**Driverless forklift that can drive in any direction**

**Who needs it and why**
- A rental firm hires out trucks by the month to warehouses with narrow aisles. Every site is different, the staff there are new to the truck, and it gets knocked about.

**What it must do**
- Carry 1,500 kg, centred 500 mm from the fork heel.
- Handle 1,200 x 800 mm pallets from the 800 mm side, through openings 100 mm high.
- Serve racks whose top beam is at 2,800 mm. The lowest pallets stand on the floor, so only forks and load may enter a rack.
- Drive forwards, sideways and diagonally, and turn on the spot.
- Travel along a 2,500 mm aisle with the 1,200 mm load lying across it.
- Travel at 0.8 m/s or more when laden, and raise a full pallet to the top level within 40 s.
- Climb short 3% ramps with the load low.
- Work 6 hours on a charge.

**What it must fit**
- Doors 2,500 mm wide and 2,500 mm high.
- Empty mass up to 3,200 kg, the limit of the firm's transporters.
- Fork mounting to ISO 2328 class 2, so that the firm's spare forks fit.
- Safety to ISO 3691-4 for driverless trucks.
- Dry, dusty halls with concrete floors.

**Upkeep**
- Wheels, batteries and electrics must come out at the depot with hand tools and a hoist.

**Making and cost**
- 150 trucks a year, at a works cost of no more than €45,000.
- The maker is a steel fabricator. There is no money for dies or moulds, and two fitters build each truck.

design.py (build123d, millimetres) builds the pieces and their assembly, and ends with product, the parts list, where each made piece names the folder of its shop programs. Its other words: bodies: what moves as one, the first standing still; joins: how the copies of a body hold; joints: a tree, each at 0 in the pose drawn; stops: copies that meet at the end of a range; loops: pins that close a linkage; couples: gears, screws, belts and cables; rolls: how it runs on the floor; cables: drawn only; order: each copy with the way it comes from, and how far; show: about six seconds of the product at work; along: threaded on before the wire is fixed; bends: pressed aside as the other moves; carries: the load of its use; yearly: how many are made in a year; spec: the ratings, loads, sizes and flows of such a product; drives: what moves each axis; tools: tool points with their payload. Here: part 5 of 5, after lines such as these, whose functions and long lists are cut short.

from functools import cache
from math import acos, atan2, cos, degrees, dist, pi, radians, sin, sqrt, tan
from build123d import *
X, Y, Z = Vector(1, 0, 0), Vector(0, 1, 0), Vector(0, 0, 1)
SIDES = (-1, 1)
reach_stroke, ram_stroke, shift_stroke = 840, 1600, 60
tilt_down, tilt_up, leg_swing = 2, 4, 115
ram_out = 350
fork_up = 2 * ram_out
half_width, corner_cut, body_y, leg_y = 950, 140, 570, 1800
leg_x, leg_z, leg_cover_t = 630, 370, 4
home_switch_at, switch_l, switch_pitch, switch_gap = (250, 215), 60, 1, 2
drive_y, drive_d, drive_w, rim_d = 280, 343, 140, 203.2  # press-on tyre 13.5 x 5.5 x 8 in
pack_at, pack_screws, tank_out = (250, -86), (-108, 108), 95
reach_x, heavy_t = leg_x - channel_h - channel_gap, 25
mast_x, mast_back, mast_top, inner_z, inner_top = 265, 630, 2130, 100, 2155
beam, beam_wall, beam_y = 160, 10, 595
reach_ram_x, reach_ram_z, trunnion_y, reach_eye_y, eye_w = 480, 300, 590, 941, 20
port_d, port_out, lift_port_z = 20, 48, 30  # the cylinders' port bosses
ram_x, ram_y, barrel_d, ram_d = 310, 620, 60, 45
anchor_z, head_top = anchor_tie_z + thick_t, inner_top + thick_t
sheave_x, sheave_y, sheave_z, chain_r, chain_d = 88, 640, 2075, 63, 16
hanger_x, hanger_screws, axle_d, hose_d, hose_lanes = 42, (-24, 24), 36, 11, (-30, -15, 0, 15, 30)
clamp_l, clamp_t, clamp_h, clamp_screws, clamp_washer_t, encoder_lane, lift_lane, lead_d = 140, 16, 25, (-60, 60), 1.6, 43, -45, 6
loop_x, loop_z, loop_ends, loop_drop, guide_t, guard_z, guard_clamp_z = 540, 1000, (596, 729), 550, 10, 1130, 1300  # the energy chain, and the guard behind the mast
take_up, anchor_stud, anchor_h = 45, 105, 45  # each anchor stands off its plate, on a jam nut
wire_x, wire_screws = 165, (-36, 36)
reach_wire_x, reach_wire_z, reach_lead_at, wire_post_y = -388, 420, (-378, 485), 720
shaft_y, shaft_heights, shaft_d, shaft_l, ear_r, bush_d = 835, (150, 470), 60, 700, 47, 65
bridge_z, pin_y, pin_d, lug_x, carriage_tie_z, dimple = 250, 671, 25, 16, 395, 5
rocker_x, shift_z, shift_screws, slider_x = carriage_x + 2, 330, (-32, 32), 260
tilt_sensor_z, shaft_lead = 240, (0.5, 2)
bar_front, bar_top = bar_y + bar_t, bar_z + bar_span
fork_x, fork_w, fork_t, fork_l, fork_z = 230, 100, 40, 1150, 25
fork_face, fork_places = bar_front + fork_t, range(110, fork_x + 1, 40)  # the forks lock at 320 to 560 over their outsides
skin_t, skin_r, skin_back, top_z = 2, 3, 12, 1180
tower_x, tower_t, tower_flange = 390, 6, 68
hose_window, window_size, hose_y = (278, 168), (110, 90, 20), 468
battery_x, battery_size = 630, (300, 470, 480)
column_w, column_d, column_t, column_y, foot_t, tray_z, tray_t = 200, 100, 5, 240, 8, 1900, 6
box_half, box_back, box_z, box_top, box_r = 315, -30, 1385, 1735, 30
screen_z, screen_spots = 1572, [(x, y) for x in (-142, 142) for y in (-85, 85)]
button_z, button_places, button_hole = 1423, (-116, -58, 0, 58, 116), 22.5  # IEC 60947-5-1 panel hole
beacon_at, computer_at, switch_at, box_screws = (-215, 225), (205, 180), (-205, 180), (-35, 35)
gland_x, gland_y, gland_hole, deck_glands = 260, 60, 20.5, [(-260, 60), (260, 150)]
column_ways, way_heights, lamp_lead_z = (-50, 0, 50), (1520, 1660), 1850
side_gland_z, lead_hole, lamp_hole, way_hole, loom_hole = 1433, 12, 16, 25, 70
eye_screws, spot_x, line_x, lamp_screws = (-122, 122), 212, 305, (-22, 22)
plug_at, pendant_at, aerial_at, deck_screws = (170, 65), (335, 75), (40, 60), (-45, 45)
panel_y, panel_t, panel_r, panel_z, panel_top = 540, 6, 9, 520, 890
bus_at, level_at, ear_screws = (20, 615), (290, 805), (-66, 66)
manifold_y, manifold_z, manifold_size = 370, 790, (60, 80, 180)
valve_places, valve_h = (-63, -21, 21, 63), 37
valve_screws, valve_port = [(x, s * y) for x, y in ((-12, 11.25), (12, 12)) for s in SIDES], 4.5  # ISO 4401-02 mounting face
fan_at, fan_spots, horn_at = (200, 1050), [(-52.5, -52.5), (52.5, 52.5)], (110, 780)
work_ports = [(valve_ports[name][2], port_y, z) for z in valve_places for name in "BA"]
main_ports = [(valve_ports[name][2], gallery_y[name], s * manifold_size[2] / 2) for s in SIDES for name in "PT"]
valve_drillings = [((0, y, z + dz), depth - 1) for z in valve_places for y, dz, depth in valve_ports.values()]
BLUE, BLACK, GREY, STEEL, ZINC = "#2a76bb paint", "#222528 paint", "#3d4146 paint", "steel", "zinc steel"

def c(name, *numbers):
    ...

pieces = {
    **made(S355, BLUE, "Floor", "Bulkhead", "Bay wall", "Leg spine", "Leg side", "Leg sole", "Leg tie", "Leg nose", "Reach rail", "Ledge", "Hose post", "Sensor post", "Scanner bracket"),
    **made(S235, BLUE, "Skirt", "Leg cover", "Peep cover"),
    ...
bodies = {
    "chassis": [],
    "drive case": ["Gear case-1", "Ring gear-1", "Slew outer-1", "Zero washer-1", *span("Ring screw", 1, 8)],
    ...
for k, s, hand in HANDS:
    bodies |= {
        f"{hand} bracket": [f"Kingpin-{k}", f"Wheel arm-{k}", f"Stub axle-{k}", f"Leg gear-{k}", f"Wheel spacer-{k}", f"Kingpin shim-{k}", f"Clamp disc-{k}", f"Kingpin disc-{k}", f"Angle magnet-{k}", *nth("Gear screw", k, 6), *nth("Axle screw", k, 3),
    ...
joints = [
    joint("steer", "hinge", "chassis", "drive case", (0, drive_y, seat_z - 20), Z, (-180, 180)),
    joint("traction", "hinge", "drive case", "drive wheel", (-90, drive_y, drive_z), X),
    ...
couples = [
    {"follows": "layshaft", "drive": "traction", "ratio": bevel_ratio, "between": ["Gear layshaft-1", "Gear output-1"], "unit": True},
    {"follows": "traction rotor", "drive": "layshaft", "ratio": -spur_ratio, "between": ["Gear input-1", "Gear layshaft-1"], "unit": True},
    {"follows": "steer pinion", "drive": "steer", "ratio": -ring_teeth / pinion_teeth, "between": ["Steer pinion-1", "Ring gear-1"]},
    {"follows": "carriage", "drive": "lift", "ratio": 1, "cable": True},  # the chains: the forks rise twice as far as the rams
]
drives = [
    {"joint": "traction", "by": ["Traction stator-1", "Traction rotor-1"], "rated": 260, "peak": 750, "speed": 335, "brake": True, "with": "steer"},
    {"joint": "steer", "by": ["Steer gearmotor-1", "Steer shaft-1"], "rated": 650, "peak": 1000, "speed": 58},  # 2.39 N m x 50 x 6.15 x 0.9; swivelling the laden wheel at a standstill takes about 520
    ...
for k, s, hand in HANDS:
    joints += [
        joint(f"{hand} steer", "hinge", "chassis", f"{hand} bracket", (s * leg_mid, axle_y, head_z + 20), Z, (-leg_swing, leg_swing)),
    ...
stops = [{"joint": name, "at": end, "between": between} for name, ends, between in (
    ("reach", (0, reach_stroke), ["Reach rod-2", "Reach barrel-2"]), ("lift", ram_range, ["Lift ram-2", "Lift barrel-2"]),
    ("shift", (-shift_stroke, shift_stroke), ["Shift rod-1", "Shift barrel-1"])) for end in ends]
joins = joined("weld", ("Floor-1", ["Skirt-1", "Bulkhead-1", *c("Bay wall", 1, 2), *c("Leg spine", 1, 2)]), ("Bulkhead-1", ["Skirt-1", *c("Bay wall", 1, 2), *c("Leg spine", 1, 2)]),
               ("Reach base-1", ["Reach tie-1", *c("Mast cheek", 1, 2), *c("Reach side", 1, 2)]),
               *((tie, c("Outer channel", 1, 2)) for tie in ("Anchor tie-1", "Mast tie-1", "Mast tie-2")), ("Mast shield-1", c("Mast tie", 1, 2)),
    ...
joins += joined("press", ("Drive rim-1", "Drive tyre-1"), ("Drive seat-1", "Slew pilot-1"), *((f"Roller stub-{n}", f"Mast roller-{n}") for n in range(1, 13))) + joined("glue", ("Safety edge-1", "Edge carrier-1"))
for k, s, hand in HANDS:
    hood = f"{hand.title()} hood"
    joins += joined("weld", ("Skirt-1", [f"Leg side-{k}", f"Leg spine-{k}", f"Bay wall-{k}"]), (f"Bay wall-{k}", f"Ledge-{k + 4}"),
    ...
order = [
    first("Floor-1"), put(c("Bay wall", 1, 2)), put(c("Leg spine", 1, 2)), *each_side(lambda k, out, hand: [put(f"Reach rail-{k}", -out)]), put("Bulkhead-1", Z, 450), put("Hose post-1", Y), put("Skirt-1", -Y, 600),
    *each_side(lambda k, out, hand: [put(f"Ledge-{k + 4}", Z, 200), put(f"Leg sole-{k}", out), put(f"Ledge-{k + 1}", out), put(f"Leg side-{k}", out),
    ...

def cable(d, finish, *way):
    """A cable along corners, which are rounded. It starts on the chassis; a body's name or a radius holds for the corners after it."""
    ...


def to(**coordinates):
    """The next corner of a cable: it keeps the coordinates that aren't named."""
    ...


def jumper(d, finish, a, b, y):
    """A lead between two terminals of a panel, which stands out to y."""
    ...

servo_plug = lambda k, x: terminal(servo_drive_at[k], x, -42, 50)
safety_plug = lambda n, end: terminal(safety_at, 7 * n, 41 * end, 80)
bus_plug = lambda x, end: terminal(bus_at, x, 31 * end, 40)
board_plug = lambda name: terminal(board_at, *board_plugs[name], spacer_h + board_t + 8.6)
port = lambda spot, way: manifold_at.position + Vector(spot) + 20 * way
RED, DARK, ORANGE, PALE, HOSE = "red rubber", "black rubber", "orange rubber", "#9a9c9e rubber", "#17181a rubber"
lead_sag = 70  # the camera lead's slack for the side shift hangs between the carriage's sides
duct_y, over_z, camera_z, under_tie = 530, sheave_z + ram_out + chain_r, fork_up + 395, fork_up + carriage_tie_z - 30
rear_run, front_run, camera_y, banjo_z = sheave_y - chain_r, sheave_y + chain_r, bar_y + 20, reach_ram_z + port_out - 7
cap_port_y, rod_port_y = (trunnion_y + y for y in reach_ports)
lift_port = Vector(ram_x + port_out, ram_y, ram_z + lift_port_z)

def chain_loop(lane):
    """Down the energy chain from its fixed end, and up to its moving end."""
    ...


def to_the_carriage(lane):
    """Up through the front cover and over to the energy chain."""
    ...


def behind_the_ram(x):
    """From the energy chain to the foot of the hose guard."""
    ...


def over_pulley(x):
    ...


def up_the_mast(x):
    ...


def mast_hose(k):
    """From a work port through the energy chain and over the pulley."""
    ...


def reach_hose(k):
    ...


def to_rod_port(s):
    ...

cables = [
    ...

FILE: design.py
    jumper(5, PALE, bus_plug(-30, 1), servo_plug(2, 30), 466), *(jumper(5, PALE, servo_plug(k, -30), servo_plug(k - 1, 30), 464) for k in (1, 2)),
    jumper(5, PALE, bus_plug(46, 1), board_plug("supply") + 6 * X, 476),
    jumper(5, PALE, bus_plug(-16.5, 1), safety_plug(0.5, -1), 436),
    cable(4, PALE, bus_plug(0, 1), to(y=484), to(z=730), to(x=level_at[0]), to(y=panel_y - 13), to(z=level_at[1] - 22)),
    *(cable(5, PALE, bus_plug(22 + 8 * s, 1), to(y=448), to(x=62 + 8 * s, y=400, z=720), to(y=398, z=941), to(x=s * 500), to(y=360, z=leg_z + battery_size[2] + 40), to(z=leg_z + battery_size[2])) for s in SIDES),
    cable(5, PALE, bus_plug(38, 1), to(y=468), to(x=230, z=690), to(x=330, y=500, z=720), to(x=port(work_ports[6], Y).X, z=port(work_ports[6], Y).Z), port(work_ports[6], 2 * Y)),

    cable(5, PALE, bus_plug(-30, -1), to(y=478), to(z=520), to(y=510, z=reach_lead_at[1]), to(x=reach_lead_at[0]), to(y=600), to(x=reach_wire_x, z=reach_wire_z + 28)),
    cable(4, DARK, bus_plug(10, -1), to(y=478), to(z=520), to(y=520, z=495), to(x=home_switch_at[0], z=440), to(y=475, z=380), to(z=home_switch_at[1]), to(y=beam_y - switch_gap - switch_l)),
    cable(lead_d, PALE, bus_plug(6, 1), to(y=hose_y - 8), to(x=222, y=hose_y, z=715), to(z=880), to(x=232, z=940), *to_the_carriage(encoder_lane), *behind_the_ram(encoder_lane),
          to(z=anchor_z + 50), to(y=525, z=anchor_z + 90), to(x=wire_x), to(z=anchor_z + 40), to(y=rear_run - 28)),
    # Valve board: valves, fan, horn, spot lamps and on to the line lamps, beacon
    *(cable(5, DARK, board_plug(name), to(y=400), to(x=260, y=manifold_y, z=manifold_z + z), to(x=tower_x - manifold_size[0] - valve_h)) for name, z in zip(("reach", "tilt", "shift", "lift"), valve_places)),
    cable(5, DARK, board_plug("fan"), to(y=480), to(z=900), to(x=0, y=440, z=1040), to(x=-370, y=340, z=1090), to(y=fan_at[0] + 60)),
    cable(5, DARK, board_plug("horn"), to(y=480), to(z=890), to(x=-10, y=440, z=1020), to(x=-375, y=340, z=1040), to(z=horn_at[1]), to(y=horn_at[0] + 30)),
    *(cable(6, DARK, board_plug("lamps") + 4 * s * X, to(y=450), to(z=970), to(x=s * 50, y=262, z=1130), to(z=lamp_lead_z), to(y=335), to(x=s * spot_x), to(z=tray_z + 90), to(y=column_y + 30)) for s in SIDES),
    *(cable(5, DARK, (s * (spot_x + 25), column_y + 30, tray_z + 75), to(y=column_y + 65), to(x=s * line_x, z=tray_z + 50), to(y=column_y + 30)) for s in SIDES),
    cable(5, DARK, board_plug("beacon"), to(y=450), to(z=1010), to(x=-30, y=245, z=1140), to(z=1600), to(x=column_ways[0], z=way_heights[1]), to(y=160),
          to(x=beacon_at[0], y=beacon_at[1] - 50), to(y=beacon_at[1], z=1690), to(z=box_top)),
    # Up the column: the computer's supply and CAN, the stop button and the buttons beside it
    cable(9, DARK, bus_plug(28, -1), to(y=390), to(x=120, z=640), to(z=1000), to(x=column_ways[2], y=235, z=1110), to(z=way_heights[0]), to(y=140), to(z=1425), to(x=computer_at[0] - 75)),
    cable(6, DARK, safety_plug(2.5, 1), to(y=380), to(z=1000), to(x=0, y=235, z=1100), to(z=way_heights[0]), to(y=80), to(z=button_z), to(y=box_back + 40)),
    *(cable(4, DARK, (a + 4, box_back + 40, button_z), to(y=box_back + 62), to(x=b - 4), to(y=box_back + 40)) for a, b in zip(button_places, button_places[1:])),
    # Computer to screen, switch, pendant and, by a coaxial lead, the outside aerial; switch to navigation head and safety controller; the pendant's own lead
    cable(6, DARK, (computer_at[0] - 40, computer_at[1] - 85, 1430), to(y=60), to(x=90, z=screen_z), to(y=box_back + 48)),
    cable(6, PALE, (computer_at[0] - 20, computer_at[1] - 85, 1410), to(y=45), to(x=120, y=100, z=1449), to(x=-140), to(x=switch_at[0] + 11, y=85), to(y=switch_at[1] - 47)),
    cable(8, DARK, (gland_x, computer_at[1] - 85, 1440), to(y=gland_y), to(z=1330), to(y=deck_glands[1][1], z=1250), to(z=1140), to(x=pendant_at[0], y=pendant_at[1]), to(z=top_z)),
    cable(4, DARK, (*aerial_at, top_z - 10), to(z=1145), to(x=25, y=215), to(z=1600), to(x=column_ways[2], z=way_heights[1]), to(y=140), to(x=computer_at[0] - 70), to(z=1457)),
    cable(6, PALE, (switch_at[0] + 11, switch_at[1] - 47, 1467), to(y=95), to(z=way_heights[1]), to(x=0), to(y=column_y - 15), to(z=tray_z + tray_t)),
    cable(8, DARK, (switch_at[0] - 11, switch_at[1] - 47, 1467), to(y=105), to(x=-gland_x, y=gland_y), to(z=1120), to(x=-100, y=340, z=1100), to(x=safety_plug(3.5, 1).X, y=350, z=1060), to(y=390, z=safety_plug(3.5, 1).Z), safety_plug(3.5, 1)),
    cable(8, DARK, (pendant_at[0] + 66, pendant_at[1], top_z + 72), to(x=445), to(x=425, y=-6, z=top_z + 30), to(z=925), to(x=370), to(z=top_z + 30), to(y=pendant_at[1] - 35)),
    # From the screen box's side, in a hanging loop and up the mast, to the pallet camera; from it the fork tips, the tilt sensor and the side shift's sensor
    cable(lead_d, PALE, (switch_at[0] - 25, column_y - 12, side_gland_z), to(x=-290, y=column_y), 50, to(x=-400), to(y=470, z=1330), to(x=-390, y=rear_run - 8, z=900), to(x=hose_lanes[0], y=rear_run),
          *up_the_mast(hose_lanes[0]), to(z=under_tie - lead_sag), to(x=-75, y=shaft_y - 15), "fork frame", (-85, camera_y, camera_z), to(x=-58)),
    *(cable(4, DARK, "fork frame", (s * 58, camera_y, camera_z - 15), to(x=s * fork_x), to(y=bar_front)) for s in SIDES),
    cable(4, DARK, "fork frame", (-58, camera_y - 10, camera_z - 30), to(x=-slider_x - heavy_t - 13), to(y=shaft_y, z=camera_z - 90), to(z=fork_up + tilt_sensor_z + 22)),
    cable(4, DARK, "fork frame", (30, camera_y - 14, camera_z), to(y=shaft_y + 30), "rocker", to(x=-100, y=shaft_y), to(z=fork_up + shift_z), to(x=rocker_x - 70 - 2 * shift_stroke)),
    # Oil: pump and return; reach, right cylinder and on to the left; tilt; side shift; lift, right ram and on to the left
    cable(hose_d, HOSE, port(main_ports[2], Z), to(z=945), to(x=110), to(y=200, z=900), to(y=119, z=810), to(x=pack_at[0] - 74, y=136)),
    cable(hose_d, HOSE, port(main_ports[3], Z), to(z=985), to(x=372, y=280), to(x=378, y=drive_y + pack_at[1], z=740), to(x=pack_at[0] + tank_out, z=700)),
    cable(hose_d, HOSE, *reach_hose(1), to(z=320), to(x=420, y=470), to(x=reach_ram_x, y=380, z=banjo_z), to(y=cap_port_y + port_d / 2)),
    cable(hose_d, HOSE, (reach_ram_x - port_d / 2, cap_port_y, banjo_z), to(x=425), to(x=395, y=70, z=270), to(x=-395), to(x=-425, y=cap_port_y, z=banjo_z), to(x=port_d / 2 - reach_ram_x)),
    cable(hose_d, HOSE, *reach_hose(0), *to_rod_port(1)), cable(hose_d, HOSE, (274, 508, banjo_z), *to_rod_port(-1)),
    *(cable(hose_d, HOSE, *mast_hose(k), to(z=under_tie), to(x=x, z=fork_up + 300), "tilt barrel", to(z=fork_up + shaft_heights[0] + 37)) for k, x in ((2, -7), (3, 7))),
    *(cable(hose_d, HOSE, *mast_hose(k), to(z=fork_up + z), "rocker", (x, shaft_y - 80, fork_up + shift_z), to(y=shaft_y - 25)) for k, x, z in ((4, 22, 345), (5, 115, 368))),
    cable(hose_d, HOSE, port(work_ports[7], Y), to(y=hose_y), to(x=305, z=930), *to_the_carriage(lift_lane), to(z=loop_z + 65), to(x=lift_port.X + 42, y=ram_y), to(z=lift_port.Z), lift_port),
    cable(hose_d, HOSE, "reach carriage", (ram_x + 42, ram_y - port_d / 2, lift_port.Z), to(x=ram_x + 25, y=ram_y - 39), to(x=-ram_x - 25), to(x=-ram_x - 42, y=ram_y - port_d / 2)),
    # The energy chain, which holds five hoses and the encoder's lead in one loop beside the mast: drawn as its two rows of side links
    *(cable(18, DARK, (loop_x + x, loop_ends[0], loop_z - clamp_h / 2), *chain_loop(x), to(z=loop_z - clamp_h / 2)) for x in clamp_screws),
    # Leaf chains BL544, and the encoders' draw wires
    *(cable(chain_d, STEEL, "reach carriage", (s * sheave_x, rear_run, anchor_z + take_up + anchor_h), *over_pulley(s * sheave_x), to(z=fork_up + bridge_z + heavy_t + take_up + anchor_h)) for s in SIDES),
    cable(1, STEEL, (reach_wire_x, body_y + 70, reach_wire_z), "reach carriage", to(y=wire_post_y + 4)),
    cable(1, STEEL, "reach carriage", (wire_x, rear_run, anchor_z + 70), "inner mast", to(z=inner_top + ram_out)),
]

product = {
    "name": "Omnidirectional driverless reach truck 1.5 t",
    "yearly": 150,
    "pieces": pieces,
    "bodies": bodies,
    "joins": joins,
    "joints": joints,
    "stops": stops,
    "bends": [["Buffer-1", "Reach tie-1"], ["Buffer-2", "Reach tie-1"], ["Buffer-3", "Mast roller-2"], ["Buffer-4", "Mast roller-4"]],
    "loops": [{"between": ["tilt rod", "rocker"], "at": [0, shaft_y, shaft_heights[0] + fork_up], "axis": [1, 0, 0]}],
    "couples": couples,
    "drives": drives,
    "tools": [{"on": "Fork-2", "at": [0, fork_face + 500, fork_z + fork_t + fork_up], "payload_kg": 1500}],
    "carries": [{"on": c("Fork", 1, 2), "newtons": 14700}],
    "rolls": {"along": [0, 1, 0], "wheels": [["traction", "Drive tyre-1"], ["left wheel", "Load tyre-1"], ["right wheel", "Load tyre-2"]], "driven_by": "traction"},
    "cables": cables,
    "order": order,
    "show": [
        {"move": {"traction": -150, "lift": 600}, "seconds": 1.5},
        {"move": {"reach": reach_stroke, "shift": 40}, "seconds": 1},
        {"move": {"lift": 680, "tilt": tilt_up}, "seconds": 0.6},
        {"move": {"reach": 0, "shift": 0}, "seconds": 1},
        {"move": {"lift": -150, "traction": 0}, "seconds": 1.5},
        {"move": {"steer": 90, "left steer": -90, "right steer": 90}, "seconds": 1},
    ],
    "spec": {"grams": 2800000, "volts": 51.2, "run_hours": 6,
             "flows": [{"of": "hydraulic oil", "bar": 160, "bore": valve_port, "in": list(port(main_ports[2], 0.8 * Z)), "out": list(port(valve_drillings[-4][0], 0.1 * X))},
                       {"of": "hydraulic oil", "bar": 160, "bore": valve_port, "in": list(port(valve_drillings[-1][0], 0.1 * X)), "out": list(port(work_ports[-1], 0.8 * Y))},
                       {"of": "hydraulic oil", "bar": 10, "bore": valve_port, "in": list(port(valve_drillings[-3][0], 0.1 * X)), "out": list(port(main_ports[3], 0.8 * Z))}]},
}
